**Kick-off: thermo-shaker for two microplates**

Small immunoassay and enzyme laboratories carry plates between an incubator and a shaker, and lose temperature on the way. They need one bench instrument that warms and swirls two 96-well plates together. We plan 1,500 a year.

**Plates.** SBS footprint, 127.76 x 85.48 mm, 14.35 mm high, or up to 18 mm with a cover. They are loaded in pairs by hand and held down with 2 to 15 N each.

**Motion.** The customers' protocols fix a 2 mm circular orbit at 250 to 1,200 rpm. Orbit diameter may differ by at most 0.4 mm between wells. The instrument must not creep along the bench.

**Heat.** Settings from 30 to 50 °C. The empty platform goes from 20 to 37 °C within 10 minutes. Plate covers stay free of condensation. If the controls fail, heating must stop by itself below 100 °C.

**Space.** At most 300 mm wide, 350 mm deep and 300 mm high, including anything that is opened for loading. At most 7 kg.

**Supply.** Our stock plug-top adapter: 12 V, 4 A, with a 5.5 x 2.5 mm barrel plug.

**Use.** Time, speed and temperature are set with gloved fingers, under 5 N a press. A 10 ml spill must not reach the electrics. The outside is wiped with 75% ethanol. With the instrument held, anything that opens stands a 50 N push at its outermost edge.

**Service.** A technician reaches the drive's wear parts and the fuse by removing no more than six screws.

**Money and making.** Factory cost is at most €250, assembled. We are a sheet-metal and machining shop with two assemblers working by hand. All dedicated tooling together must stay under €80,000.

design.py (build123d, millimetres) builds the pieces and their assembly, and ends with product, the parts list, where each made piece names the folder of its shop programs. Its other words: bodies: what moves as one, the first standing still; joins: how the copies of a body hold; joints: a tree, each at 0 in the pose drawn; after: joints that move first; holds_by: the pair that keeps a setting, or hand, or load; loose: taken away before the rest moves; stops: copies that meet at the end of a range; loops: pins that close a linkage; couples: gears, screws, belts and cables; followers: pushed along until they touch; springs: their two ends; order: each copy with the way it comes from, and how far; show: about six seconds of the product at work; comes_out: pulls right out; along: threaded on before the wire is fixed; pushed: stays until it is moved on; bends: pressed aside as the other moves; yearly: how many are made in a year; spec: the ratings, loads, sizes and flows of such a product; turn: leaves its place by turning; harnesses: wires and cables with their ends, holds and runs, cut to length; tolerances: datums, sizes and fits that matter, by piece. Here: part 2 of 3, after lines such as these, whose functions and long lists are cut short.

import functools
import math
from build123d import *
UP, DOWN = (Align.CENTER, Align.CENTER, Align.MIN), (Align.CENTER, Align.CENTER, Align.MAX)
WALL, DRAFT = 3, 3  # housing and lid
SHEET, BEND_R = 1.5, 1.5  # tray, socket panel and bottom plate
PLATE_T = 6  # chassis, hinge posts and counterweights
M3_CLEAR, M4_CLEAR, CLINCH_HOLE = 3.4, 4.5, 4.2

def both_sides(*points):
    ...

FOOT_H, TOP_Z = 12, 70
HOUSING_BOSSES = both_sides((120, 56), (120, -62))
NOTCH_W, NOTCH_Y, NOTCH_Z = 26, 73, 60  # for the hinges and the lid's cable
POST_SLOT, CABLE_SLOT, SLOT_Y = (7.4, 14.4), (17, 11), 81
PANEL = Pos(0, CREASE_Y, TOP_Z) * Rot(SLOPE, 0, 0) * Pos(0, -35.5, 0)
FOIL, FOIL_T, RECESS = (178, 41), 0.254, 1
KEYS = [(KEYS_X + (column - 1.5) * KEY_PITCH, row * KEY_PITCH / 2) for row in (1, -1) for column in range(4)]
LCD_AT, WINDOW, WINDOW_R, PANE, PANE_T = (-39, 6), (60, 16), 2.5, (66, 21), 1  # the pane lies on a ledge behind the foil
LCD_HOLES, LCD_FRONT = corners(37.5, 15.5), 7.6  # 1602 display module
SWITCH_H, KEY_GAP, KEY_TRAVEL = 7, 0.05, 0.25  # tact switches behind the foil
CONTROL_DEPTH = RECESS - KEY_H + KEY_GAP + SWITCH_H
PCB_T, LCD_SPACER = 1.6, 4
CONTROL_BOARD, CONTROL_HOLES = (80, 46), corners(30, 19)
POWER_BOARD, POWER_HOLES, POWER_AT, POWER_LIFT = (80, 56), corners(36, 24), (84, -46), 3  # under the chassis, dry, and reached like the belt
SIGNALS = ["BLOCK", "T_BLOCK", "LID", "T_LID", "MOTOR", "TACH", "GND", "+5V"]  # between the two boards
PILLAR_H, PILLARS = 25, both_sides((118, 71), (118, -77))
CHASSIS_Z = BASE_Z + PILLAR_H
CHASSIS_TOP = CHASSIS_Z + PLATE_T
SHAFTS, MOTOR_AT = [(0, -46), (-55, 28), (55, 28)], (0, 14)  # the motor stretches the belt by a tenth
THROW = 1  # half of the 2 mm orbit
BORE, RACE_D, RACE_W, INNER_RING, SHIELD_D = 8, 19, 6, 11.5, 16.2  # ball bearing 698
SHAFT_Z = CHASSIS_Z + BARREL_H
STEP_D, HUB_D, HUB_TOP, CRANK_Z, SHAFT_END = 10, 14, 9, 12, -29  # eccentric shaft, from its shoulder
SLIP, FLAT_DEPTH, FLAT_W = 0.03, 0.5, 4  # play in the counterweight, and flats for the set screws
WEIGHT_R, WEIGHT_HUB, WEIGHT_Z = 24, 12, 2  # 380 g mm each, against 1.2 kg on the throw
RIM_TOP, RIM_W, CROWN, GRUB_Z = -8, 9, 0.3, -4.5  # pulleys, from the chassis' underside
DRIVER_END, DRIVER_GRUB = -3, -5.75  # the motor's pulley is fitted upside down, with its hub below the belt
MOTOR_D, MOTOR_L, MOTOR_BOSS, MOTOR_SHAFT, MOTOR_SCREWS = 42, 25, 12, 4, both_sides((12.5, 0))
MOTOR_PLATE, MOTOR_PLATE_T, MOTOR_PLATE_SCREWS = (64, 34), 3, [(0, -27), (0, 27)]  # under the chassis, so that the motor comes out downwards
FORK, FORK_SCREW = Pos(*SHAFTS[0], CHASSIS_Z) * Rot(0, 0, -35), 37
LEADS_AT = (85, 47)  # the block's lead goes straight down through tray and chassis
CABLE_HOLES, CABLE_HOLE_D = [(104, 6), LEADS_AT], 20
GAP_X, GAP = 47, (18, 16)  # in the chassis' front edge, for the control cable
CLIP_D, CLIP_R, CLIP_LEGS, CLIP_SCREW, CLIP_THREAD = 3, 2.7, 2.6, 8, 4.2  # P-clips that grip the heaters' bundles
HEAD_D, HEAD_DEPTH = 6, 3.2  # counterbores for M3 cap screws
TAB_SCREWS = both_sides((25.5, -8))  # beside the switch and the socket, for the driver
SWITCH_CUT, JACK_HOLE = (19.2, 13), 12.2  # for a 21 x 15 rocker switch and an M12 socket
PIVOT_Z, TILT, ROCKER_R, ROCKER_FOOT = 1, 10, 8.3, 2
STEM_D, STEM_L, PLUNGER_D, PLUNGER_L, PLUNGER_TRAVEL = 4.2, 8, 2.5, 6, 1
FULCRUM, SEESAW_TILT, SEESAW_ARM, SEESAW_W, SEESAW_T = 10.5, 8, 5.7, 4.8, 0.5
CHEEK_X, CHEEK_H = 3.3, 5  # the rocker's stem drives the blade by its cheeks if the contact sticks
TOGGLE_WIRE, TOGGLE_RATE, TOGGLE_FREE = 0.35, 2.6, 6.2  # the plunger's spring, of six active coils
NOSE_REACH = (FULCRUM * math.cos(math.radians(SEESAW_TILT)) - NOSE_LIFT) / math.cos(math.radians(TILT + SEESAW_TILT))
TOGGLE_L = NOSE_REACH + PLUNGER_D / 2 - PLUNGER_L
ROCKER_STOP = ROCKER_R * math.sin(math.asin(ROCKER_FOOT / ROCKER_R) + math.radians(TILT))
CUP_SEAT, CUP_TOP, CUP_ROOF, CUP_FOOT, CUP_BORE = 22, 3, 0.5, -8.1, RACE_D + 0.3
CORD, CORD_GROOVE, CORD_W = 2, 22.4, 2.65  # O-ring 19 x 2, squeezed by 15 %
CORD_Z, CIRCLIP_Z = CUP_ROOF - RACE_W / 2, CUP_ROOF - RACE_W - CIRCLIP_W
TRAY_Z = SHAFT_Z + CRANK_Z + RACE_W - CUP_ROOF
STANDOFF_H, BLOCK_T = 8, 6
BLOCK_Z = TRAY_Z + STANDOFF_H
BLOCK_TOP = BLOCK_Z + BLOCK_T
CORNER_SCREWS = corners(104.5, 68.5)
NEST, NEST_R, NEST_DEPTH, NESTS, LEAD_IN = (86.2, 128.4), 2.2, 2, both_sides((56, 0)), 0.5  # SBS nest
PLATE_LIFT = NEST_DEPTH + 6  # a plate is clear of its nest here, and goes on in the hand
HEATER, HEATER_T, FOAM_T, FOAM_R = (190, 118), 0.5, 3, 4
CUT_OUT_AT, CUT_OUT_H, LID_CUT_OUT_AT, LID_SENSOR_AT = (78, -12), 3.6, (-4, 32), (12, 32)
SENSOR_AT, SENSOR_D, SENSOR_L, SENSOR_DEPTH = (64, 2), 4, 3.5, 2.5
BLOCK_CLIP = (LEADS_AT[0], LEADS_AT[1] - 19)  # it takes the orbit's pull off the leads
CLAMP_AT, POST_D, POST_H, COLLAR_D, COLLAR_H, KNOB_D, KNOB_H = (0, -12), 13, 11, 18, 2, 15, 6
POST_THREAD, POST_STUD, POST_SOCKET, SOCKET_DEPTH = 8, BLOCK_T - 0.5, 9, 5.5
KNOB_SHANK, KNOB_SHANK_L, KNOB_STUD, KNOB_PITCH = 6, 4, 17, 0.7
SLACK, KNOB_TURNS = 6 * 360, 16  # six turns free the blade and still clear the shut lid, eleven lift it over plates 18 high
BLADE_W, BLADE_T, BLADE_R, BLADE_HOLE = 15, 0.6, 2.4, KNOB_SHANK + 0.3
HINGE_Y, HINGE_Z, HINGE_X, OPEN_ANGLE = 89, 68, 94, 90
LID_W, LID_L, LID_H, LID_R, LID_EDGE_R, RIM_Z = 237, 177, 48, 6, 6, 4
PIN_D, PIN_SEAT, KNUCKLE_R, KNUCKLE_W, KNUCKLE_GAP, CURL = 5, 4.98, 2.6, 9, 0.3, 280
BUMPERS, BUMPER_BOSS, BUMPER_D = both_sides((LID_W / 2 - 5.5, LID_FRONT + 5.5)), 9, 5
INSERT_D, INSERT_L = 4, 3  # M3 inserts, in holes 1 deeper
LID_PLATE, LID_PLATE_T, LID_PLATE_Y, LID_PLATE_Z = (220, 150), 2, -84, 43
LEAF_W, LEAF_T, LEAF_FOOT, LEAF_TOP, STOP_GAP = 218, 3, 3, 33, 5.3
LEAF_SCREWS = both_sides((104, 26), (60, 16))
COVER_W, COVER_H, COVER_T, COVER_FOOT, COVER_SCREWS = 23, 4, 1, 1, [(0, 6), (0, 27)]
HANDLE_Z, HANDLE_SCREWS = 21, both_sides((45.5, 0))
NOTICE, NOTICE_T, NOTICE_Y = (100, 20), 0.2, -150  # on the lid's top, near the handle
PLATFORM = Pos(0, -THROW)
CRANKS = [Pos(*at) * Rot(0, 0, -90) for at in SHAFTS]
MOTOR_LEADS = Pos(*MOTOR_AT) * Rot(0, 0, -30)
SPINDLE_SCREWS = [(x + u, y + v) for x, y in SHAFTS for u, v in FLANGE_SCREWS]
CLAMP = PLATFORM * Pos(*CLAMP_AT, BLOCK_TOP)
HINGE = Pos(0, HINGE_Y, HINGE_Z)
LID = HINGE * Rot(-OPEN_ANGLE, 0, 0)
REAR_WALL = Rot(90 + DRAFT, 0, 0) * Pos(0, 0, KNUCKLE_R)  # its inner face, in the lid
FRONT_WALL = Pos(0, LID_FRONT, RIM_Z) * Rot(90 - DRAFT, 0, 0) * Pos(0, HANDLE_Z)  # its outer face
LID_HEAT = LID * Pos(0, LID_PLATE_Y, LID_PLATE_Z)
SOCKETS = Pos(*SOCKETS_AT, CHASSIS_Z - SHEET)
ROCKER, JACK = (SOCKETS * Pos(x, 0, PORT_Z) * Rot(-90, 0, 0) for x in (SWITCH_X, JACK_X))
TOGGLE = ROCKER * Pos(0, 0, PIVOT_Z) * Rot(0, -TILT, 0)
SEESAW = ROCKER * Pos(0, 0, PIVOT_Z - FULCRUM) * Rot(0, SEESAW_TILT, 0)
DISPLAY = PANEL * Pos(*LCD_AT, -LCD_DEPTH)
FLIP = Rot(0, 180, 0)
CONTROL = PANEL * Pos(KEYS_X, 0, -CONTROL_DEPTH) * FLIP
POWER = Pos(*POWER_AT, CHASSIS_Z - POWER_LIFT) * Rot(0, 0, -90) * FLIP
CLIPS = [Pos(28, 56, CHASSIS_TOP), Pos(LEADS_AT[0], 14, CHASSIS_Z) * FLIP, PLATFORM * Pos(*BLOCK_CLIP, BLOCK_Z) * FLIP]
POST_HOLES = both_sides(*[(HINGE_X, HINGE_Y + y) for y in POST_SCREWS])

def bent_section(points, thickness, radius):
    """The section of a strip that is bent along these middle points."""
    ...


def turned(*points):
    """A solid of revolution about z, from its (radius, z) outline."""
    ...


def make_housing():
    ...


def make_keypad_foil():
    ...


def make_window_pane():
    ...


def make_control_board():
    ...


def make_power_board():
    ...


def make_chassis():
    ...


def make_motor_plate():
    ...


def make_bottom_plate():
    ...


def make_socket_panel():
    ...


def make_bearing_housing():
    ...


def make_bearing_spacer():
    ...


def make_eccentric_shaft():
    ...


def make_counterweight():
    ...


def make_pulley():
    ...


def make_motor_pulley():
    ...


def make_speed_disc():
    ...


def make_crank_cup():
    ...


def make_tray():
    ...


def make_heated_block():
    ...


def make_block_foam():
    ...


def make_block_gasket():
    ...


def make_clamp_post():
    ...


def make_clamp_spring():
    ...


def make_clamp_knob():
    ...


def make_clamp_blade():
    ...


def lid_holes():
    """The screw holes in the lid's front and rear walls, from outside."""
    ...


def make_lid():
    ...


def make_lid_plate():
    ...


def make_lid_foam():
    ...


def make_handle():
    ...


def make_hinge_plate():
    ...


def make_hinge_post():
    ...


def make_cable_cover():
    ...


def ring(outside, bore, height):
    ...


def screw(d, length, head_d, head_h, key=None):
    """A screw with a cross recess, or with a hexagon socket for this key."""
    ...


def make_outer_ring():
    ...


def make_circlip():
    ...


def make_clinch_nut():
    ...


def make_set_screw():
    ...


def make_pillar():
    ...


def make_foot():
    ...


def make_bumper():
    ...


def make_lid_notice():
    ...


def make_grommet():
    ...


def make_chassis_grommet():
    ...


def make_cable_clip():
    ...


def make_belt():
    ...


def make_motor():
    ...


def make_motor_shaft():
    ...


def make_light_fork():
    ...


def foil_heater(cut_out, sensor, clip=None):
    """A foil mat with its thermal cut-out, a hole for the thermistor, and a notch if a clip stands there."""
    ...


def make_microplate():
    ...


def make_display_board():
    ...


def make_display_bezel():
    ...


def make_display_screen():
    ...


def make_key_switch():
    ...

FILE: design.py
def make_rocker_housing():
    with BuildPart() as housing:
        Box(21, 15, 2, align=UP)
        Box(SWITCH_CUT[0] - 0.3, SWITCH_CUT[1] - 0.3, 12.5, align=DOWN)
        with BuildSketch(Plane.XZ):  # snap wedges
            Polygon((9.4, -0.8), (10.15, -2.9), (9.4, -8), align=None)
            mirror(about=Plane.YZ)
        extrude(amount=2.9, both=True)
        with Locations((0, 0, PIVOT_Z - ROCKER_STOP)):  # the well's floor stops the rocker both ways
            Box(16.9, 11.3, 10, align=UP, mode=Mode.SUBTRACT)
        with Locations((0, 0, PIVOT_Z - FULCRUM - 1.5)):  # contact chamber, and two ears that locate the blade
            Box(13.2, SEESAW_W + 0.4, FULCRUM, align=UP, mode=Mode.SUBTRACT)
            with GridLocations(0, SEESAW_W, 1, 2):
                Box(0.8, 1, 2.5, align=UP)
        with BuildSketch(Plane.XZ):  # the terminals' inner ends are one with the housing, like their tabs
            with Locations((0, PIVOT_Z - FULCRUM)):
                Polygon((0, 0), (-0.6, -1.5), (0.6, -1.5), align=None)  # fulcrum
                for side in (-1, 1):  # the blade's rest, and the fixed contact over it
                    with Locations(Rot(0, 0, side * SEESAW_TILT) * Pos(SEESAW_ARM + 0.6, CHEEK_H - SEESAW_T / 2 + side * (SEESAW_T + 0.8) / 2)):
                        Rectangle(3, 0.8)
        extrude(amount=SEESAW_W / 2, both=True)
        with Locations(Pos(0, 0, PIVOT_Z) * Rot(90, 0, 0)):
            Cylinder(0.65, 12.2, mode=Mode.SUBTRACT)
        with Locations((0, 0, -12.5), (7, 0, -12.5)):
            Box(0.8, 4.8, 7.5, align=DOWN)
    return housing.part


def make_rocker():
    with BuildPart() as rocker:
        with BuildSketch(Plane.XZ):
            Circle(ROCKER_R)
            Polygon((0, 1.3), (-ROCKER_R, 2.8), *both_sides((ROCKER_R, -ROCKER_FOOT)), (ROCKER_R, 2.8), align=None, mode=Mode.INTERSECT)
        extrude(amount=5.5, both=True)
        Cylinder(0.6, 12.1, rotation=(90, 0, 0))
        Cylinder(STEM_D / 2, STEM_L, align=DOWN)
        Cylinder(PLUNGER_D / 2 + 0.05, STEM_L, align=DOWN, mode=Mode.SUBTRACT)
    return rocker.part


def make_rocker_spring():
    return ring(PLUNGER_D, PLUNGER_D - 2 * TOGGLE_WIRE, TOGGLE_L)


def make_rocker_plunger():
    with BuildPart() as plunger:
        Cylinder(PLUNGER_D / 2, PLUNGER_L - PLUNGER_D / 2, align=UP)
        Sphere(PLUNGER_D / 2)
    return plunger.part


def make_contact_blade():
    half = [(CHEEK_X, SEESAW_T / 2), (CHEEK_X, CHEEK_H - SEESAW_T / 2), (SEESAW_ARM, CHEEK_H - SEESAW_T / 2)]
    with BuildPart() as blade:
        with BuildSketch(Plane.XZ):
            add(bent_section([(-x, z) for x, z in reversed(half)] + half, SEESAW_T, SEESAW_T))
        extrude(amount=SEESAW_W / 2, both=True)
        with GridLocations(0, SEESAW_W, 1, 2):
            Box(1.1, 1.2, SEESAW_T, align=UP, mode=Mode.SUBTRACT)
    return blade.part


def make_dc_socket():
    with BuildPart() as socket:
        add(turned((0, -14), (6, -14), (6, 0), (6.9, 0), (6.9, 1.5), (6.4, 2), (3.15, 2), (3.15, -8), (1.22, -8), (1.22, 1), (0, 1)))
        with Locations((0, 0, -14), (0, 4, -14)):
            Box(2.2, 0.4, 4.5, align=DOWN)
    return socket.part


def make_socket_nut():
    with BuildPart() as nut:
        with BuildSketch():
            RegularPolygon(7, 6, major_radius=False)
            Circle(6, mode=Mode.SUBTRACT)
        extrude(amount=-4.3)
    return nut.part


if __name__ == "__main__":
    m3x5, m3x6, m3x8, m3x10 = (screw(3, length, 5.6, 2.4) for length in (5, 6, 8, 10))
    cap_screw, m4x8, m4x10 = screw(3, 8, 5.5, 3, key=2.5), screw(4, 8, 7.6, 2.2, key=2.5), screw(4, 10, 8, 3.1)
    tap_small, tap_large = screw(2.2, 6.5, 4.2, 1.8), screw(3.5, 16, 6.6, 2.9)
    inner_ring, outer_ring, grub, clinch_nut = ring(INNER_RING, BORE, RACE_W), make_outer_ring(), make_set_screw(), make_clinch_nut()
    shaft, weight, wheel, barrel, cup = make_eccentric_shaft(), make_counterweight(), make_pulley(), make_bearing_housing(), make_crank_cup()
    post, pillar, foot, bumper, clip, microplate = make_hinge_post(), make_pillar(), make_foot(), make_bumper(), make_cable_clip(), make_microplate()
    key_switch, key_button = make_key_switch(), Pos(0, 0, 2.7) * Cylinder(1.75, SWITCH_H - 2.7, align=UP)
    thermistor, insert = Cylinder(SENSOR_D / 2 - 0.05, SENSOR_L, align=DOWN), ring(INSERT_D, 3, -INSERT_L)
    o_ring, circlip, sleeve = Torus((RACE_D + CORD) / 2, CORD / 2), make_circlip(), make_bearing_spacer()
    block_heater = foil_heater(*[(-x, y) for x, y in (CUT_OUT_AT, SENSOR_AT, BLOCK_CLIP)])
    radial = lambda radius, z: Pos(radius - FLAT_DEPTH + 5, 0, z) * Rot(0, 90, 0)
    races = [crank * Pos(*at) for at in ((0, 0, CHASSIS_Z), (0, 0, SHAFT_Z - RACE_W), (THROW, 0, SHAFT_Z + CRANK_Z)) for crank in CRANKS]
    motor = Pos(*MOTOR_AT, CHASSIS_Z) * FLIP
    driver = Pos(*MOTOR_AT, CHASSIS_Z + 2 * RIM_TOP - RIM_W) * Rot(180, 0, 0)
    assembly = Compound(children=[
        Pos(0, 0, CHASSIS_Z) * make_chassis(),  # Chassis-1
        Pos() * make_housing(),  # Housing-1
        *[Pos(x, y, CHASSIS_Z) * FLIP * tap_large for x, y in HOUSING_BOSSES],  # Housing screw
        *[Pos(x, y, CHASSIS_Z) * FLIP * pillar for x, y in PILLARS],  # Pillar
        Pos(0, 0, FOOT_H) * make_bottom_plate(),  # Bottom plate-1
        *[Pos(x, y, FOOT_H) * foot for x, y in PILLARS],  # Foot
        *[Pos(x, y, FOOT_H - 3.4) * FLIP * m4x10 for x, y in PILLARS],  # Foot screw
        *[Pos(x, y, CHASSIS_Z) * barrel for x, y in SHAFTS],  # Bearing housing
        *[Pos(x, y, CHASSIS_Z) * FLIP * m3x10 for x, y in SPINDLE_SCREWS],  # Spindle screw, thread lock
        *[place * outer_ring for place in races],  # Bearing outer ring
        *[place * inner_ring for place in races],  # Bearing inner ring
        *[crank * Pos(0, 0, CHASSIS_Z + RACE_W) * sleeve for crank in CRANKS],  # Bearing spacer
        *[crank * Pos(0, 0, SHAFT_Z) * shaft for crank in CRANKS],  # Eccentric shaft
        *[crank * Pos(0, 0, SHAFT_Z + WEIGHT_Z) * weight for crank in CRANKS],  # Counterweight
        *[crank * Pos(0, 0, CHASSIS_Z) * wheel for crank in CRANKS],  # Pulley
        *[crank * radial(HUB_D / 2, SHAFT_Z + WEIGHT_Z + PLATE_T / 2) * grub for crank in CRANKS],  # Set screw, thread lock
        *[crank * radial(BORE / 2, CHASSIS_Z + GRUB_Z) * grub for crank in CRANKS],  # Set screw, thread lock
        driver * radial(MOTOR_SHAFT / 2, DRIVER_GRUB) * grub,  # Set screw, thread lock
        Pos(*SHAFTS[0], CHASSIS_Z + RIM_TOP) * make_speed_disc(),  # Speed disc-1
        FORK * make_light_fork(),  # Light fork-1
        FORK * Pos(FORK_SCREW, 0, -2) * FLIP * m3x6,  # Fork screw-1
        motor * make_motor(),  # Motor-1
        motor * make_motor_shaft(),  # Motor shaft-1
        Pos(*MOTOR_AT, CHASSIS_Z - MOTOR_PLATE_T) * make_motor_plate(),  # Motor plate-1
        *[motor * Pos(x, y, MOTOR_PLATE_T) * m3x6 for x, y in MOTOR_SCREWS],  # Motor screw
        *[Pos(MOTOR_AT[0] + x, MOTOR_AT[1] + y, CHASSIS_Z - MOTOR_PLATE_T) * FLIP * m3x8 for x, y in MOTOR_PLATE_SCREWS],  # Motor plate screw
        driver * make_motor_pulley(),  # Motor pulley-1
        Pos(0, 0, CHASSIS_Z + RIM_TOP - RIM_W / 2) * make_belt(),  # Belt-1
        *[Pos(x, y, CHASSIS_Z) * make_chassis_grommet() for x, y in CABLE_HOLES],  # Chassis grommet
        *[place * clip for place in CLIPS],  # Cable clip
        *[place * Pos(CLIP_SCREW, 0, CLIP_LEGS) * m3x6 for place in CLIPS],  # Clip screw, thread lock
        POWER * make_power_board(),  # Power board-1
        *[POWER * Pos(x, y, -POWER_LIFT) * ring(6, 3.2, POWER_LIFT) for x, y in POWER_HOLES],  # Board spacer
        *[POWER * Pos(x, y, PCB_T) * m3x10 for x, y in POWER_HOLES],  # Power board screw
        SOCKETS * make_socket_panel(),  # Socket panel-1
        *[SOCKETS * Pos(x, y) * FLIP * m3x6 for x, y in TAB_SCREWS],  # Socket panel screw
        ROCKER * make_rocker_housing(),  # Power switch-1
        TOGGLE * make_rocker(),  # Power switch rocker-1
        TOGGLE * Pos(0, 0, -TOGGLE_L) * make_rocker_spring(),  # Power switch spring-1
        TOGGLE * Pos(0, 0, -NOSE_REACH) * make_rocker_plunger(),  # Power switch plunger-1
        SEESAW * make_contact_blade(),  # Power switch contact blade-1
        JACK * make_dc_socket(),  # DC socket-1
        JACK * Pos(0, 0, -SHEET) * make_socket_nut(),  # DC socket nut-1
        PANEL * Pos(0, 0, -RECESS) * make_keypad_foil(),  # Keypad foil-1
        PANEL * Pos(*LCD_AT, -RECESS - PANE_T) * make_window_pane(),  # Window pane-1
        DISPLAY * make_display_board(),  # Display board-1
        DISPLAY * make_display_bezel(),  # Display bezel-1
        DISPLAY * make_display_screen(),  # Display screen-1
        CONTROL * make_control_board(),  # Control board-1
        *[PANEL * Pos(x, y, -CONTROL_DEPTH) * key_switch for x, y in KEYS],  # Key switch
        *[PANEL * Pos(x, y, -CONTROL_DEPTH) * key_button for x, y in KEYS],  # Key button
        *[DISPLAY * Pos(x, y) * ring(5, 2.7, LCD_SPACER) for x, y in LCD_HOLES],  # Display spacer
        *[DISPLAY * Pos(x, y, -PCB_T) * FLIP * screw(2.2, 10, 4.2, 1.8) for x, y in LCD_HOLES],  # Display screw
        *[CONTROL * Pos(x, y, PCB_T) * tap_small for x, y in CONTROL_HOLES],  # Control board screw
        PLATFORM * Pos(0, 0, TRAY_Z) * make_tray(),  # Tray-1
        *[PLATFORM * Pos(x, y, TRAY_Z) * cup for x, y in SHAFTS],  # Crank cup
        *[PLATFORM * Pos(x, y, TRAY_Z + SHEET) * m3x8 for x, y in SPINDLE_SCREWS],  # Cup screw, thread lock
        *[PLATFORM * Pos(x, y, TRAY_Z + CORD_Z) * o_ring for x, y in SHAFTS],  # Cup O-ring
        *[PLATFORM * Pos(x, y, TRAY_Z + CIRCLIP_Z) * circlip for x, y in SHAFTS],  # Cup circlip
        *[PLATFORM * Pos(x, y, TRAY_Z + CUP_ROOF) * ring(12, 4.3, 1) for x, y in SHAFTS],  # Crank washer
        *[PLATFORM * Pos(x, y, TRAY_Z + CUP_ROOF + 1) * m4x8 for x, y in SHAFTS],  # Crank screw, thread lock
        PLATFORM * Pos(*LEADS_AT, TRAY_Z) * make_grommet(),  # Grommet-1
        *[PLATFORM * Pos(x, y, TRAY_Z) * ring(CLINCH_HOLE, 3, STANDOFF_H) for x, y in CORNER_SCREWS],  # Block standoff
        PLATFORM * Pos(0, 0, TRAY_Z + SHEET) * make_block_gasket(),  # Block gasket-1
        PLATFORM * Pos(0, 0, BLOCK_Z) * make_heated_block(),  # Heated block-1
        PLATFORM * Pos(0, 0, BLOCK_Z) * FLIP * block_heater,  # Block heater-1
        PLATFORM * Pos(*SENSOR_AT, BLOCK_Z + SENSOR_DEPTH) * thermistor,  # Thermistor-1
        PLATFORM * Pos(0, 0, BLOCK_Z - HEATER_T - FOAM_T) * make_block_foam(),  # Block foam-1
        *[PLATFORM * Pos(x, y, BLOCK_TOP - HEAD_DEPTH) * cap_screw for x, y in CORNER_SCREWS],  # Block screw, thread lock
        CLAMP * make_clamp_post(),  # Clamp post-1
        CLAMP * Pos(0, 0, POST_H - SOCKET_DEPTH) * make_clamp_spring(),  # Clamp spring-1
        CLAMP * Pos(0, 0, POST_H) * make_clamp_blade(),  # Clamp blade-1
        CLAMP * Pos(0, 0, POST_H + BLADE_T) * make_clamp_knob(),  # Clamp knob-1
        *[PLATFORM * Pos(x, y, BLOCK_TOP - NEST_DEPTH) * microplate for x, y in NESTS],  # Microplate
        *[HINGE * Pos(x - PLATE_T / 2, 0) * Plane.YZ.location * post for x in (-HINGE_X, HINGE_X)],  # Hinge post
        *[HINGE * Pos(x - 12, 0) * Rot(0, 90, 0) * Cylinder(PIN_D / 2, 24, align=UP) for x in (-HINGE_X, HINGE_X)],  # Hinge pin
        *[Pos(x, y, CHASSIS_Z + HEAD_DEPTH) * FLIP * cap_screw for x, y in POST_HOLES],  # Post screw
        LID * make_lid(),  # Lid-1
        LID * REAR_WALL * make_hinge_plate(),  # Hinge plate-1
        *[LID * REAR_WALL * Pos(x, y, LEAF_T) * clinch_nut for x, y in LEAF_SCREWS],  # Clinch nut
        *[LID * place * m3x8 for place in lid_holes()[2:]],  # Hinge plate screw
        *[LID * REAR_WALL * Pos(x, y) * ring(CLINCH_HOLE, 3, LEAF_T + COVER_H - COVER_T) for x, y in COVER_SCREWS],  # Cover standoff
        LID * REAR_WALL * Pos(0, 0, LEAF_T) * make_cable_cover(),  # Cable cover-1
        *[LID * REAR_WALL * Pos(x, y, LEAF_T + COVER_H) * m3x5 for x, y in COVER_SCREWS],  # Cover screw
        LID * FRONT_WALL * make_handle(),  # Handle-1
        *[LID * FRONT_WALL * Pos(x, y) * FLIP * insert for x, y in HANDLE_SCREWS],  # Handle insert
        *[LID * FRONT_WALL * Pos(x, y, -WALL) * FLIP * m3x6 for x, y in HANDLE_SCREWS],  # Handle screw
        *[LID * Pos(x, y, RIM_Z) * FLIP * bumper for x, y in BUMPERS],  # Lid bumper
        LID * Pos(0, NOTICE_Y, RIM_Z + LID_H) * make_lid_notice(),  # Lid notice-1
        LID_HEAT * make_lid_plate(),  # Lid plate-1
        LID_HEAT * Pos(0, 0, LID_PLATE_T) * foil_heater(LID_CUT_OUT_AT, LID_SENSOR_AT),  # Lid heater-1
        LID_HEAT * Pos(*LID_SENSOR_AT, LID_PLATE_T + SENSOR_L) * thermistor,  # Thermistor-2
        LID_HEAT * Pos(0, 0, LID_PLATE_T + HEATER_T) * make_lid_foam(),  # Lid foam-1
        *[LID_HEAT * Pos(x, y, LID_PLATE_T) * FLIP * insert for x, y in CORNER_SCREWS],  # Lid insert
        *[LID_HEAT * Pos(x, y) * FLIP * m3x5 for x, y in CORNER_SCREWS],  # Lid plate screw
    ])


def made(folder, material, finish, **more):
    return {"folder": folder, "material": material, "finish": finish, **more}


def unit(name, material, finish, grams, **more):
    return {"bought": name, "material": material, "finish": finish, "grams": grams, **more}


def thread(male, d, pitch, start, end):
    return {"male": male, "d": d, "pitch": pitch, "from": list(start), "to": list(end)}


def copies(name, *numbers):
    """Copies by their numbers; one number n means the first n."""
    return [f"{name}-{n}" for n in (numbers if len(numbers) > 1 else range(1, numbers[0] + 1))]


def put(what, way, travel=40):
    return {"put": [what] if isinstance(what, str) else what, "from": list(way), "travel": travel}


def at(place, x=0, y=0, z=0):
    return list((place * Pos(x, y, z)).position)


def toward(place, x=0, y=0, z=0):
    return list((place * Pos(x, y, z)).position - place.position)


def end(on, by, place, point, way, **more):
    return {"on": on, "by": by, "at": at(place, *point), "out": toward(place, *way), **more}


def clipped(n, way):
    return {"by": f"Cable clip-{n}", "at": at(CLIPS[n - 1], z=CLIP_R), "along": way, "after": f"Clip screw, thread lock-{n}"}


def socket(ref):
    return {"board": "Power board-1", "ref": ref, "after": "Power board screw-1"}


def heat_wires(name, sensor_pin, amps):
    return [["+12V", "board.1", "heater.1", "AWG24 silicone red", amps], [f"{name}_LOW", "board.2", "heater.2", "AWG24 silicone black", amps],
            [f"T_{name}", f"board.{sensor_pin}", "sensor.1", "AWG26 silicone white", 0.001], ["GND", f"board.{sensor_pin + 1}", "sensor.2", "AWG26 silicone white", 0.001]]


GREY, BLACK = "#cfcdc8 plastic", "#141516 paint"
MOTOR = "flat DC motor 42 x 25, 12 V 5 W, 1100 rpm, 20 mN m, with leads"
LCD = "LCD display 16 x 2 with I2C interface, 80 x 36, 5 V 0.15 W"
TACT = "SMD tact switch 6 x 6 x 7, 2.6 N, 50 mA"
SWITCH = f"snap-in rocker switch 21 x 15, one pole, 6 A, 3 N, its coil spring {TOGGLE_RATE} N/mm, free length {TOGGLE_FREE}"
SWITCH_PARTS = ["Power switch-1", *[f"Power switch {part}-1" for part in ("rocker", "spring", "plunger", "contact blade")]]
CLICK = ["Power switch plunger-1", "Power switch contact blade-1"]
SOCKET = "metal DC panel socket 5.5 x 2.5, M12 x 1, 24 V 5 A"
ABOVE, BELOW, BEHIND, AHEAD = (0, 0, 1), (0, 0, -1), (0, 1, 0), (0, -1, 0)
PANEL_OUT, PANEL_IN = toward(PANEL, z=1), toward(PANEL, z=-1)
LEAF_IN, LEAF_OUT = toward(LID * REAR_WALL, z=1), toward(LID * REAR_WALL, z=-1)
HANDLE_OUT, HANDLE_IN = toward(LID * FRONT_WALL, z=1), toward(LID * FRONT_WALL, z=-1)
bearing = lambda *numbers: [f"Bearing {part} ring-{n}" for n in numbers for part in ("outer", "inner")]

product = {
    "name": "Thermo-shaker for two microplates",
    "yearly": 1500,
    "pieces": {
        "Housing": made("housing", "ABS", GREY),
        "Lid": made("lid", "ABS", GREY),
        "Handle": made("handle", "PA6-GF30", "black plastic"),
        "Keypad foil": made("keypad_foil", "PC", "#4a9be0 plastic", flexible=True),
        "Window pane": made("window_pane", "PET", "clear"),
        "Control board": made("control_board", "FR4", "green"),
        "Power board": made("power_board", "FR4", "green"),
        "Chassis": made("chassis", "mild steel S235", "zinc steel"),
        "Motor plate": made("motor_plate", "mild steel S235", "zinc steel"),
        "Bottom plate": made("bottom_plate", "steel DC01", BLACK),
        "Socket panel": made("socket_panel", "steel DC01", BLACK),
        "Bearing housing": made("bearing_housing", "free-cutting steel 11SMnPb30", "blackened steel"),
        "Bearing spacer": made("bearing_spacer", "stainless steel 303", "stainless steel"),
        "Eccentric shaft": made("eccentric_shaft", "stainless steel 303", "stainless steel"),
        "Counterweight": made("counterweight", "mild steel S235", "zinc steel"),
        "Pulley": made("pulley", "aluminium 6061-T6", "aluminium"),
        "Motor pulley": made("motor_pulley", "aluminium 6061-T6", "aluminium"),
        "Speed disc": made("speed_disc", "stainless steel 304", "stainless steel"),
        "Crank cup": made("crank_cup", "aluminium 6061-T6", "aluminium"),
        "Tray": made("tray", "steel DC01", BLACK),
        "Heated block": made("heated_block", "aluminium 6061-T6", "black anodised", threads=[thread(False, POST_THREAD, 1, (*CLAMP_AT, BLOCK_T), (*CLAMP_AT, 0))]),
        "Block foam": made("block_foam", "foam", "dark grey foam"),
        "Block gasket": made("block_gasket", "foam", "black foam"),
        "Clamp spring": made("clamp_spring", "stainless steel 304", "stainless steel"),
        "Clamp post": made("clamp_post", "stainless steel 303", "stainless steel",
                           threads=[thread(True, POST_THREAD, 1, (0, 0, -1.5), (0, 0, -POST_STUD)), thread(False, 4, KNOB_PITCH, (0, 0, POST_H - SOCKET_DEPTH), (0, 0, -POST_STUD))]),
        "Clamp blade": made("clamp_blade", "stainless spring steel 301", "stainless steel", flexible=True),
        "Clamp knob": made("clamp_knob", "brass C360", "nickel", threads=[thread(True, 4, KNOB_PITCH, (0, 0, -KNOB_SHANK_L - 1.5), (0, 0, -KNOB_STUD))]),
        "Hinge post": made("hinge_post", "mild steel S235", BLACK),
        "Hinge plate": made("hinge_plate", "structural steel S355", BLACK),
        "Cable cover": made("cable_cover", "steel DC01", BLACK),
        "Lid plate": made("lid_plate", "aluminium 5052-H32", "black anodised"),
        "Lid foam": made("lid_foam", "foam", "dark grey foam"),
        "Microplate": unit("microplate, SBS, 96 wells", "PS medical", "clear", 45, prop=True),
        "Motor": unit(MOTOR, "steel", "zinc steel", 130, threads=[thread(False, 3, 0.5, (x, y, 0), (x, y, -5)) for x, y in MOTOR_SCREWS]),
        "Motor shaft": unit(MOTOR, "steel", "steel", 3),
        "Belt": unit("flat drive belt 122 x 6 x 0.6", "rubber", "black rubber", 2),
        "Light fork": unit("slotted optical speed sensor 5 V, gap 3.5, with leads", "PC", "black plastic", 2),
        "Block heater": unit("self-adhesive foil heater 12 V 22 W with thermal cut-out 85 C and leads", "polyimide", "#b8741a plastic", 22),
        "Lid heater": unit("self-adhesive foil heater 12 V 12 W with thermal cut-out 75 C and leads", "polyimide", "#b8741a plastic", 22),
        "Thermistor": unit("NTC thermistor 10k in a 4 mm capsule, with leads", "aluminium", "aluminium", 0.3),
        "Display board": unit(LCD, "glass-filled epoxy board", "green", 15),
        "Display bezel": unit(LCD, "mild steel", "black", 8),
        "Display screen": unit(LCD, "glass and acrylic light guide", "#66802e, lit", 15),
        "Key switch": unit(TACT, "pa6", "black plastic", 0.25),
        "Key button": unit(TACT, "pom", "grey plastic", 0.06),
        "Power switch": unit(SWITCH, "pa66", "black plastic", 2.3),
        "Power switch rocker": unit(SWITCH, "pa66", "black plastic", 0.9),
        "Power switch spring": unit(SWITCH, "spring steel", "steel", 0.04),
        "Power switch plunger": unit(SWITCH, "pom", "white plastic", 0.04),
        "Power switch contact blade": unit(SWITCH, "brass, silver-plated", "silver", 0.38),
        "DC socket": unit(SOCKET, "brass, nickel-plated", "nickel", 2.6, threads=[thread(True, 12, 1, (0, 0, -14), (0, 0, 0))]),
        "DC socket nut": unit(SOCKET, "brass, nickel-plated", "nickel", 2, threads=[thread(False, 12, 1, (0, 0, -4.3), (0, 0, 0))]),
        "Pillar": unit("brass hexagon pillar M4 x 25 with an 8 mm stud", "brass", "brass", 9,
                       threads=[thread(True, 4, 0.7, (0, 0, 0), (0, 0, -8)), thread(False, 4, 0.7, (0, 0, PILLAR_H), (0, 0, PILLAR_H - 8))]),
        "Foot": unit("rubber foot 20 x 12, screw hole M4, 9 kg", "rubber", "black rubber", 4),
        "Lid bumper": unit("push-in bumper with a barbed stem, for a 5 mm hole", "silicone", "#a8a8a4 rubber", 0.2),
        "Lid notice": unit("self-adhesive label 100 x 20 x 0.2, printed under its film: Hold the housing while you move the lid", "PET", "#f2c230 plastic", 0.6),
        "Grommet": unit("open cable grommet, bore 16, for a 20 mm hole in 1.5 mm sheet", "rubber", "black rubber", 1.7),
        "Chassis grommet": unit("push-in cable grommet, bore 16, for a 20 mm hole in 6 mm plate", "rubber", "black rubber", 2),
        "Cable clip": unit("nylon P-clip 3 mm, 10 wide, M3, black", "pa6", "black plastic", 0.5, flexible=True),
        "Board spacer": unit("round spacer M3 x 3, bore 3.2, outside 6, nylon", "pa6", "white plastic", 0.1),
        "Display spacer": unit("round spacer M2.5 x 4, bore 2.7, outside 5, nylon", "pa6", "white plastic", 0.06),
        "Cup circlip": unit("bore circlip DIN 472 19 x 1, groove 20 x 1.1", "spring steel", "blackened spring steel", 0.8, flexible=True),
        "Cup O-ring": {"bought": "ORING 19x2", "material": "rubber NBR"},
        "Block standoff": {"bought": "STANDOFF M3x8", "material": "stainless steel 303", "finish": "stainless steel"},  # stainless passes little heat
        "Crank washer": unit("large or penny washer ISO7093 M4, 12 x 1, zinc steel", "mild steel", "zinc steel", 0.77),
        "Block screw, thread lock": {"bought": "ISO4762 M3x8", "material": "stainless steel 316", "finish": "blackened stainless steel"},
        "Hinge plate screw": {"bought": "ISO7045 M3x8", "finish": "blackened steel"},
        **{name: {"bought": size} for size, names in {
            "BEARING 698": ["Bearing outer ring", "Bearing inner ring"],
            "ISO7045 M3x5": ["Cover screw", "Lid plate screw"],
            "ISO7045 M3x6": ["Motor screw", "Fork screw", "Socket panel screw", "Clip screw, thread lock", "Handle screw"],
            "ISO7045 M3x8": ["Cup screw, thread lock", "Motor plate screw"],
            "ISO7045 M3x10": ["Spindle screw, thread lock", "Power board screw"],
            "ISO4762 M3x8": ["Post screw"],
            "ISO7380 M4x8": ["Crank screw, thread lock"],
            "ISO7045 M4x10": ["Foot screw"],
            "ISO4026 M3x5": ["Set screw, thread lock"],
            "CLINCH M3": ["Clinch nut"],
            "STANDOFF M3x6": ["Cover standoff"],
            "ISO2338 5x24": ["Hinge pin"],
            "INSERT M3x3": ["Handle insert", "Lid insert"],
            "TAPPING 2.2x6.5": ["Control board screw"],
            "TAPPING 2.2x10": ["Display screw"],
            "TAPPING 3.5x16": ["Housing screw"]}.items() for name in names},
    },
    "bodies": {
        "frame": ["Chassis-1"],
        "rotor": ["Motor shaft-1", "Motor pulley-1", "Set screw, thread lock-7"],
        **{f"crank {n}": [f"{name}-{n}" for name in ("Eccentric shaft", "Bearing spacer", "Counterweight", "Pulley", "Crank washer", "Crank screw, thread lock")] + copies("Set screw, thread lock", n, n + 3)
           + copies("Bearing inner ring", n, n + 3, n + 6) + ["Speed disc-1"] * (n == 1) for n in (1, 2, 3)},
        "platform": ["Tray-1", "Grommet-1", "Heated block-1", "Block heater-1", "Thermistor-1", "Block foam-1", "Block gasket-1", "Cable clip-3", "Clip screw, thread lock-3", "Clamp post-1",
                     "Clamp spring-1", *copies("Crank cup", 3), *copies("Cup screw, thread lock", 6), *copies("Cup O-ring", 3), *copies("Cup circlip", 3),
                     *copies("Bearing outer ring", 7, 8, 9), *copies("Block standoff", 4), *copies("Block screw, thread lock", 4)],
        "blade": ["Clamp blade-1"],
        "knob": ["Clamp knob-1"],
        "left plate": ["Microplate-1"],
        "right plate": ["Microplate-2"],
        "lid": ["Lid-1", "Lid notice-1", "Hinge plate-1", "Cable cover-1", "Handle-1", "Lid plate-1", "Lid heater-1", "Thermistor-2", "Lid foam-1", *copies("Hinge plate screw", 4), *copies("Clinch nut", 4),
                *copies("Cover standoff", 2), *copies("Cover screw", 2), *copies("Handle insert", 2), *copies("Handle screw", 2), *copies("Lid bumper", 2), *copies("Lid insert", 4),
                *copies("Lid plate screw", 4)],
        "rocker": ["Power switch rocker-1", "Power switch spring-1"],
        "plunger": ["Power switch plunger-1"],
        "contact": ["Power switch contact blade-1"],
        **{f"key {n}": [f"Key button-{n}"] for n in range(1, 9)},
    },
    "joins": [
        *[[f"Bearing outer ring-{n + k}", f"Bearing housing-{n}", "press"] for n in (1, 2, 3) for k in (0, 3)],
        *[[f"Cup circlip-{n}", f"Crank cup-{n}", "snap"] for n in (1, 2, 3)],
        *[[name, "Tray-1", "press"] for name in copies("Block standoff", 4)],
        *[[name, "Hinge plate-1", "press"] for name in copies("Clinch nut", 4)],
        *[[f"Cover standoff-{n}", "Hinge plate-1", "press"] for n in (1, 2)],
        *[[f"Hinge pin-{n}", f"Hinge post-{n}", "press"] for n in (1, 2)],
        *[[f"Handle insert-{n}", "Handle-1", "press"] for n in (1, 2)],  # the knurled inserts are melted in
        *[[name, "Lid-1", "press"] for name in copies("Lid insert", 4)],
        *[[f"Lid bumper-{n}", "Lid-1", "press"] for n in (1, 2)],
        *[[f"Key switch-{n}", "Control board-1", "solder"] for n in range(1, 9)],
        ["Power switch-1", "Socket panel-1", "snap"],
        ["Grommet-1", "Tray-1", "snap"],
        *[[f"Chassis grommet-{n}", "Chassis-1", "snap"] for n in (1, 2)],
        ["Clamp post-1", "Heated block-1", "glue"],  # screwed in with thread lock
        *[[a + "-1", b + "-1", "glue"] for a, b in (("Speed disc", "Pulley"), ("Keypad foil", "Housing"), ("Window pane", "Housing"), ("Window pane", "Keypad foil"),
                                                    ("Block gasket", "Tray"), ("Block heater", "Heated block"),
                                                    ("Block foam", "Block heater"), ("Thermistor", "Heated block"), ("Lid heater", "Lid plate"), ("Lid foam", "Lid heater"), ("Lid notice", "Lid"))],
        ["Thermistor-2", "Lid plate-1", "glue"],
    ],

    "joints": [
        {"name": "motor", "type": "hinge", "on": "frame", "moves": "rotor", "at": [*MOTOR_AT, CHASSIS_Z], "axis": ABOVE},
        *[{"name": f"crank {n}", "type": "hinge", "on": "frame", "moves": f"crank {n}", "at": [x, y, SHAFT_Z - RACE_W / 2], "axis": ABOVE} for n, (x, y) in enumerate(SHAFTS, 1)],
        {"name": "orbit", "type": "hinge", "on": "crank 1", "moves": "platform", "at": at(PLATFORM, *SHAFTS[0], TRAY_Z + CORD_Z), "axis": ABOVE},
        {"name": "lid", "type": "hinge", "on": "frame", "moves": "lid", "at": at(HINGE), "axis": [1, 0, 0], "range": [0, OPEN_ANGLE], "holds_by": "hand"},
        {"name": "knob", "type": "screw", "on": "platform", "moves": "knob", "at": at(CLAMP, z=POST_H), "axis": ABOVE, "pitch": KNOB_PITCH, "range": [0, KNOB_TURNS * 360], "comes_out": True},
        {"name": "blade", "type": "turn-slide", "on": "platform", "moves": "blade", "at": at(CLAMP, z=POST_H), "axis": ABOVE, "range": {"slide": [0, KNOB_TURNS * KNOB_PITCH], "turn": [0, 180]}, "comes_out": True,
         "after": {"knob": SLACK}, "holds_by": ["Clamp knob-1", "Clamp blade-1"]},
        *[{"name": name, "type": "slide", "on": "platform", "moves": name, "at": at(PLATFORM, x, y, BLOCK_TOP), "axis": ABOVE, "range": [0, PLATE_LIFT], "loose": True,
           "after": {"knob": SLACK, "blade.turn": 90}} for name, (x, y) in zip(("left plate", "right plate"), NESTS)],  # the lid must be open too
        {"name": "power", "type": "hinge", "on": "frame", "moves": "rocker", "at": at(TOGGLE), "axis": toward(ROCKER, y=1), "range": [0, 2 * TILT],
         "holds_by": CLICK},
        {"name": "plunger", "type": "slide", "on": "rocker", "moves": "plunger", "at": at(TOGGLE, z=-STEM_L), "axis": toward(TOGGLE, z=1), "range": [0, PLUNGER_TRAVEL]},
        {"name": "contact", "type": "hinge", "on": "frame", "moves": "contact", "at": at(SEESAW), "axis": toward(ROCKER, y=-1), "range": [0, 2 * SEESAW_TILT]},
        *[{"name": f"key {n}", "type": "slide", "on": "frame", "moves": f"key {n}", "at": at(PANEL, x, y, SWITCH_H - CONTROL_DEPTH), "axis": PANEL_IN, "range": [0, KEY_TRAVEL]}
          for n, (x, y) in enumerate(KEYS, 1)],
    ],
    "stops": [{"joint": "lid", "at": 0, "between": ["Hinge plate-1", "Hinge post-1"]}, {"joint": "lid", "at": OPEN_ANGLE, "between": ["Lid bumper-1", "Housing-1"]},
              {"joint": "knob", "at": 0, "between": ["Clamp knob-1", "Clamp blade-1"]},
              *[{"joint": "power", "at": angle, "between": ["Power switch rocker-1", "Power switch-1"]} for angle in (0, 2 * TILT)]],
    "loops": [{"between": ["platform", f"crank {n}"], "at": at(PLATFORM, *SHAFTS[n - 1], TRAY_Z + CORD_Z), "axis": ABOVE} for n in (2, 3)],
    "couples": [{"follows": f"crank {n}", "drive": "motor", "between": [f"Pulley-{n}", "Motor pulley-1"], "belt": "Belt-1", "crossed": True}
                for n in (1, 2, 3)],  # the belt is not crossed: the motor's pulley bears on its back, and so turns the other way
    "followers": [{"joint": "blade.slide", "between": ["Clamp blade-1", "Clamp knob-1"], "toward": 1},
                  {"joint": "contact", "between": ["Power switch contact blade-1", "Power switch rocker-1"], "pushed": True},
                  {"joint": "plunger", "between": CLICK, "toward": -1}],
    "springs": [{"copy": "Clamp spring-1", "from": ["platform", at(CLAMP, z=POST_H - SOCKET_DEPTH)], "to": ["blade", at(CLAMP, z=POST_H)]},
                {"copy": "Power switch spring-1", "from": ["rocker", at(TOGGLE)], "to": ["plunger", at(TOGGLE, z=-TOGGLE_L)]}],
    "bends": [["Clamp blade-1", "Microplate-1"], ["Clamp blade-1", "Microplate-2"]],
    "order": [
        {"put": ["Chassis-1"]},
        *[step for n in (1, 2, 3) for step in (
            {"group": f"spindle {n}", "steps": [{"put": [f"Bearing housing-{n}"]}, put(bearing(n + 3), ABOVE), put(f"Eccentric shaft-{n}", ABOVE, 60),
                                                put(f"Bearing spacer-{n}", BELOW), put(bearing(n), BELOW)]}, put(f"@spindle {n}", ABOVE))],
        put(copies("Spindle screw, thread lock", 6), BELOW),
        put(copies("Counterweight", 3), ABOVE),
        {"group": "disc pulley", "steps": [{"put": ["Pulley-1"]}, put("Speed disc-1", ABOVE)]},
        put(["@disc pulley"], BELOW),
        put(copies("Pulley", 2, 3), BELOW),
        put(copies("Set screw, thread lock", 6), AHEAD, 12),
        {"group": "motor", "steps": [{"put": ["Motor plate-1"]}, put(["Motor-1", "Motor shaft-1"], ABOVE), put(copies("Motor screw", 2), BELOW),
                                     put("Motor pulley-1", BELOW), put("Set screw, thread lock-7", (1, 0, 0), 12)]},
        put("@motor", BELOW),
        put(copies("Motor plate screw", 2), BELOW),
        put("Light fork-1", toward(FORK, x=1), 15),
        put("Fork screw-1", BELOW),
        put("Belt-1", BELOW),
        put(copies("Chassis grommet", 2), ABOVE),
        {"group": "keys", "steps": [{"put": ["Control board-1"]}, *[put([f"Key switch-{n}", f"Key button-{n}"], PANEL_OUT) for n in range(1, 9)]]},
        {"group": "housing", "steps": [
            {"put": ["Housing-1"]}, put("Window pane-1", PANEL_OUT), put("Keypad foil-1", PANEL_OUT),
            put(copies("Display spacer", 4), PANEL_IN), put(["Display board-1", "Display bezel-1", "Display screen-1"], PANEL_IN, 60),
            put(copies("Display screw", 4), PANEL_IN), put("@keys", PANEL_IN, 60), put(copies("Control board screw", 4), PANEL_IN)]},
        put("@housing", ABOVE, 90),
        put(copies("Housing screw", 4), BELOW),
        {"group": "handle", "steps": [{"put": ["Handle-1"]}, put(copies("Handle insert", 2), HANDLE_IN)]},
        {"group": "lid heat", "steps": [{"put": ["Lid plate-1"]}, put("Lid heater-1", BEHIND), put("Thermistor-2", BEHIND), put("Lid foam-1", BEHIND)]},
        {"group": "hinge", "steps": [{"put": ["Hinge plate-1"]}, put(copies("Clinch nut", 4), LEAF_IN), put(copies("Cover standoff", 2), LEAF_OUT),
                                     put(copies("Hinge post", 2), BELOW), put("Hinge pin-1", (-1, 0, 0)), put("Hinge pin-2", (1, 0, 0))]},
        {"group": "lid", "steps": [
            {"put": ["Lid-1"]}, put("Lid notice-1", BEHIND), put(copies("Lid insert", 4), AHEAD, 70), put("@lid heat", AHEAD, 70), put(copies("Lid plate screw", 4), AHEAD),
            put("@handle", HANDLE_OUT), put(copies("Handle screw", 2), HANDLE_IN, 20),
            put(copies("Lid bumper", 2), AHEAD), put("@hinge", toward(LID * REAR_WALL, y=-1), 60), put(copies("Hinge plate screw", 4), LEAF_OUT),
            put("Cable cover-1", LEAF_IN, 20), put(copies("Cover screw", 2), LEAF_IN, 20)]},
        put("@lid", ABOVE, 60),
        put(copies("Post screw", 4), BELOW),
        put("Cable clip-1", ABOVE),
        put("Clip screw, thread lock-1", ABOVE),
        {"group": "inlet", "steps": [{"put": ["Socket panel-1"]}, put("DC socket-1", BEHIND), put("DC socket nut-1", AHEAD, 25), put(SWITCH_PARTS, BEHIND)]},
        put("@inlet", BELOW),
        put(copies("Socket panel screw", 2), BELOW),
        *[{"group": f"cup {n}", "steps": [{"put": [f"Crank cup-{n}"]}, put(f"Cup O-ring-{n}", BELOW), put(bearing(n + 6), BELOW), put(f"Cup circlip-{n}", BELOW)]} for n in (1, 2, 3)],
        {"group": "tray", "steps": [{"put": ["Tray-1"]}, put(copies("Block standoff", 4), BELOW), *[put(f"@cup {n}", BELOW) for n in (1, 2, 3)],
                                    put(copies("Cup screw, thread lock", 6), ABOVE), put("Grommet-1", ABOVE), put("Block gasket-1", ABOVE)]},
        put("@tray", ABOVE),  # the cups stand as far apart as the spindles, so the three cranks enter only in phase
        put(copies("Crank washer", 3), ABOVE),
        put(copies("Crank screw, thread lock", 3), ABOVE),
        {"group": "block", "steps": [{"put": ["Heated block-1"]}, put("Clamp post-1", ABOVE), put("Block heater-1", BELOW), put("Thermistor-1", BELOW), put("Block foam-1", BELOW),
                                     put("Cable clip-3", BELOW), put("Clip screw, thread lock-3", BELOW)]},
        put("@block", ABOVE),  # its plug drops through both grommets, and is clipped and plugged from below
        put(copies("Block screw, thread lock", 4), ABOVE),
        put("Cable clip-2", BELOW),
        put("Clip screw, thread lock-2", BELOW),
        put(copies("Board spacer", 4), BELOW),
        put("Power board-1", BELOW),
        put(copies("Power board screw", 4), BELOW),
        put(copies("Pillar", 4), BELOW),
        put("Bottom plate-1", BELOW),
        put(copies("Foot", 4), BELOW),
        put(copies("Foot screw", 4), BELOW),
        put(copies("Microplate", 2), ABOVE),
        put("Clamp spring-1", ABOVE),
        put("Clamp blade-1", ABOVE),
        put("Clamp knob-1", ABOVE),
    ],
    "harnesses": [
        {"name": "Supply", "after": "Power switch-1",
         "ends": {"jack": end("DC socket-1", "solder", JACK, (0, 2, -18), (0, 0, -1), pins={"1": at(JACK, 0, 0, -18), "2": at(JACK, 0, 4, -18)}),
                  "switch": end("Power switch-1", "spade 4.8", ROCKER, (3.5, 0, -14), (0, 0, -1), pins={"1": at(ROCKER, 0, 0, -14), "2": at(ROCKER, 7, 0, -14)}),
                  "board": socket("J1")},
         "holds": {"fork": {"at": [108, 40, 20], "along": AHEAD}},
         "runs": [["jack", 47, [90, 58, 18], "fork"], ["switch", 26, "fork"], ["fork", 75, [123, 5, 22], "board"]],
         "wires": [["DC", "jack.1", "switch.1", "AWG20 red", 3.3], ["VIN", "switch.2", "board.1", "AWG20 red", 3.3], ["GND", "jack.2", "board.2", "AWG20 black", 3.3]]},
        {"name": "Motor", "after": "Motor plate screw-1",
         "ends": {"motor": end("Motor-1", "lead", MOTOR_LEADS, (MOTOR_D / 2, 0, CHASSIS_Z + 5), (1, 0, 0)), "board": socket("J4")},
         "holds": {name: {"by": "tape", "on": "Chassis-1", "at": [x, 0, CHASSIS_Z - 1.5], "along": (1, 0, 0)} for name, x in (("tape", 40), ("far tape", 64))},  # on both sides of the belt
         "runs": [{"via": ["motor", 28, at(MOTOR_LEADS, 30, 0, CHASSIS_Z - 1), "tape", 25, "far tape", 100, [84, 3, 20], [101, 2, 18], [107, -10, 19], "board"], "cover": "twisted"}],
         "wires": [["MOTOR_12V", "board.1", "motor.1", "AWG24 red", 0.42], ["MOTOR_LOW", "board.2", "motor.2", "AWG24 black", 0.42]]},
        {"name": "Speed", "after": "Fork screw-1",
         "ends": {"fork": end("Light fork-1", "lead", FORK, (32, 0, -9), (1, 0, 0)), "board": socket("J5")},
         "runs": [["fork", 55, [48, -76, 18], "board"]],
         "wires": [[net, f"board.{n}", f"fork.{n}", f"AWG26 {colour}", 0.02] for n, (net, colour) in enumerate([("LED", "red"), ("TACH", "yellow"), ("GND", "black")], 1)]},
        {"name": "Control", "after": "Control board screw-1",
         "ends": {"board": socket("J6"), "control": {"board": "Control board-1", "ref": "J1"}},
         "runs": [["control", 85, [GAP_X, -78, CHASSIS_Z + 3], [GAP_X - 2, -58, 30], [GAP_X + 3, -44, 21], "board"]],
         "wires": [[net, f"board.{n}", f"control.{n}", "AWG28 " + {"+5V": "red", "GND": "black"}.get(net, "grey"), 0.06] for n, net in enumerate(SIGNALS, 1)]},
        {"name": "Display", "after": "Control board screw-1",
         "ends": {"control": {"board": "Control board-1", "ref": "J2"}, "display": end("Display board-1", "Dupont 4", DISPLAY, (-33.75, 7.8, -7), (-1, 0, 0), row=toward(DISPLAY, y=-1))},
         "runs": [["control", 130, at(DISPLAY, 0, 0, -16), at(DISPLAY, -50, 4, -17), "display"]],
         "wires": [[net, f"control.{n}", f"display.{n}", f"AWG26 {colour}", 0.03] for n, (net, colour) in enumerate([("GND", "black"), ("+5V", "red"), ("SDA", "blue"), ("SCL", "yellow")], 1)]},
        {"name": "Lid", "after": "Lid foam-1",
         "ends": {"heater": end("Lid heater-1", "lead", LID_HEAT * Pos(*LID_CUT_OUT_AT), (6, 4, 4), (0, 1, 0)),
                  "sensor": end("Thermistor-2", "lead", LID_HEAT * Pos(*LID_SENSOR_AT), (0, 2, 4), (0, 1, 0)), "board": socket("J3")},
         "holds": {"mat": {"by": "tape", "on": "Lid heater-1", "at": at(LID_HEAT, 6, 54, 4.1), "along": BELOW},
                   "cover": {"by": "Cable cover-1", "at": at(LID * REAR_WALL, 6, 12, LEAF_T + 1.5), "along": toward(LID * REAR_WALL, y=-1), "after": "Cover screw-1"},  # it squeezes the sleeve
                   "clip": clipped(1, AHEAD), "tape": {"by": "tape", "on": "Chassis-1", "at": [62, -2, CHASSIS_TOP + 1.7], "along": (1, 0, 0), "after": "Clip screw, thread lock-1"}},
         "runs": [["heater", 20, "mat"], ["sensor", 22, "mat"], {"via": ["mat", 65, at(LID, 6, -7.3, 44), at(LID * REAR_WALL, 6, 31, LEAF_T + 1.5), "cover", 77, [4, SLOT_Y, NOTCH_Z], "clip"], "cover": "white sleeve"},
                  ["clip", 85, [30, 12, 47], "tape", 145, [92, 6, 54], [102, 8, CHASSIS_Z + 3], [97, -8, 22], [88, -38, 21], [95, -53, 19], "board"]],
         "wires": heat_wires("LID", 4, 1)},
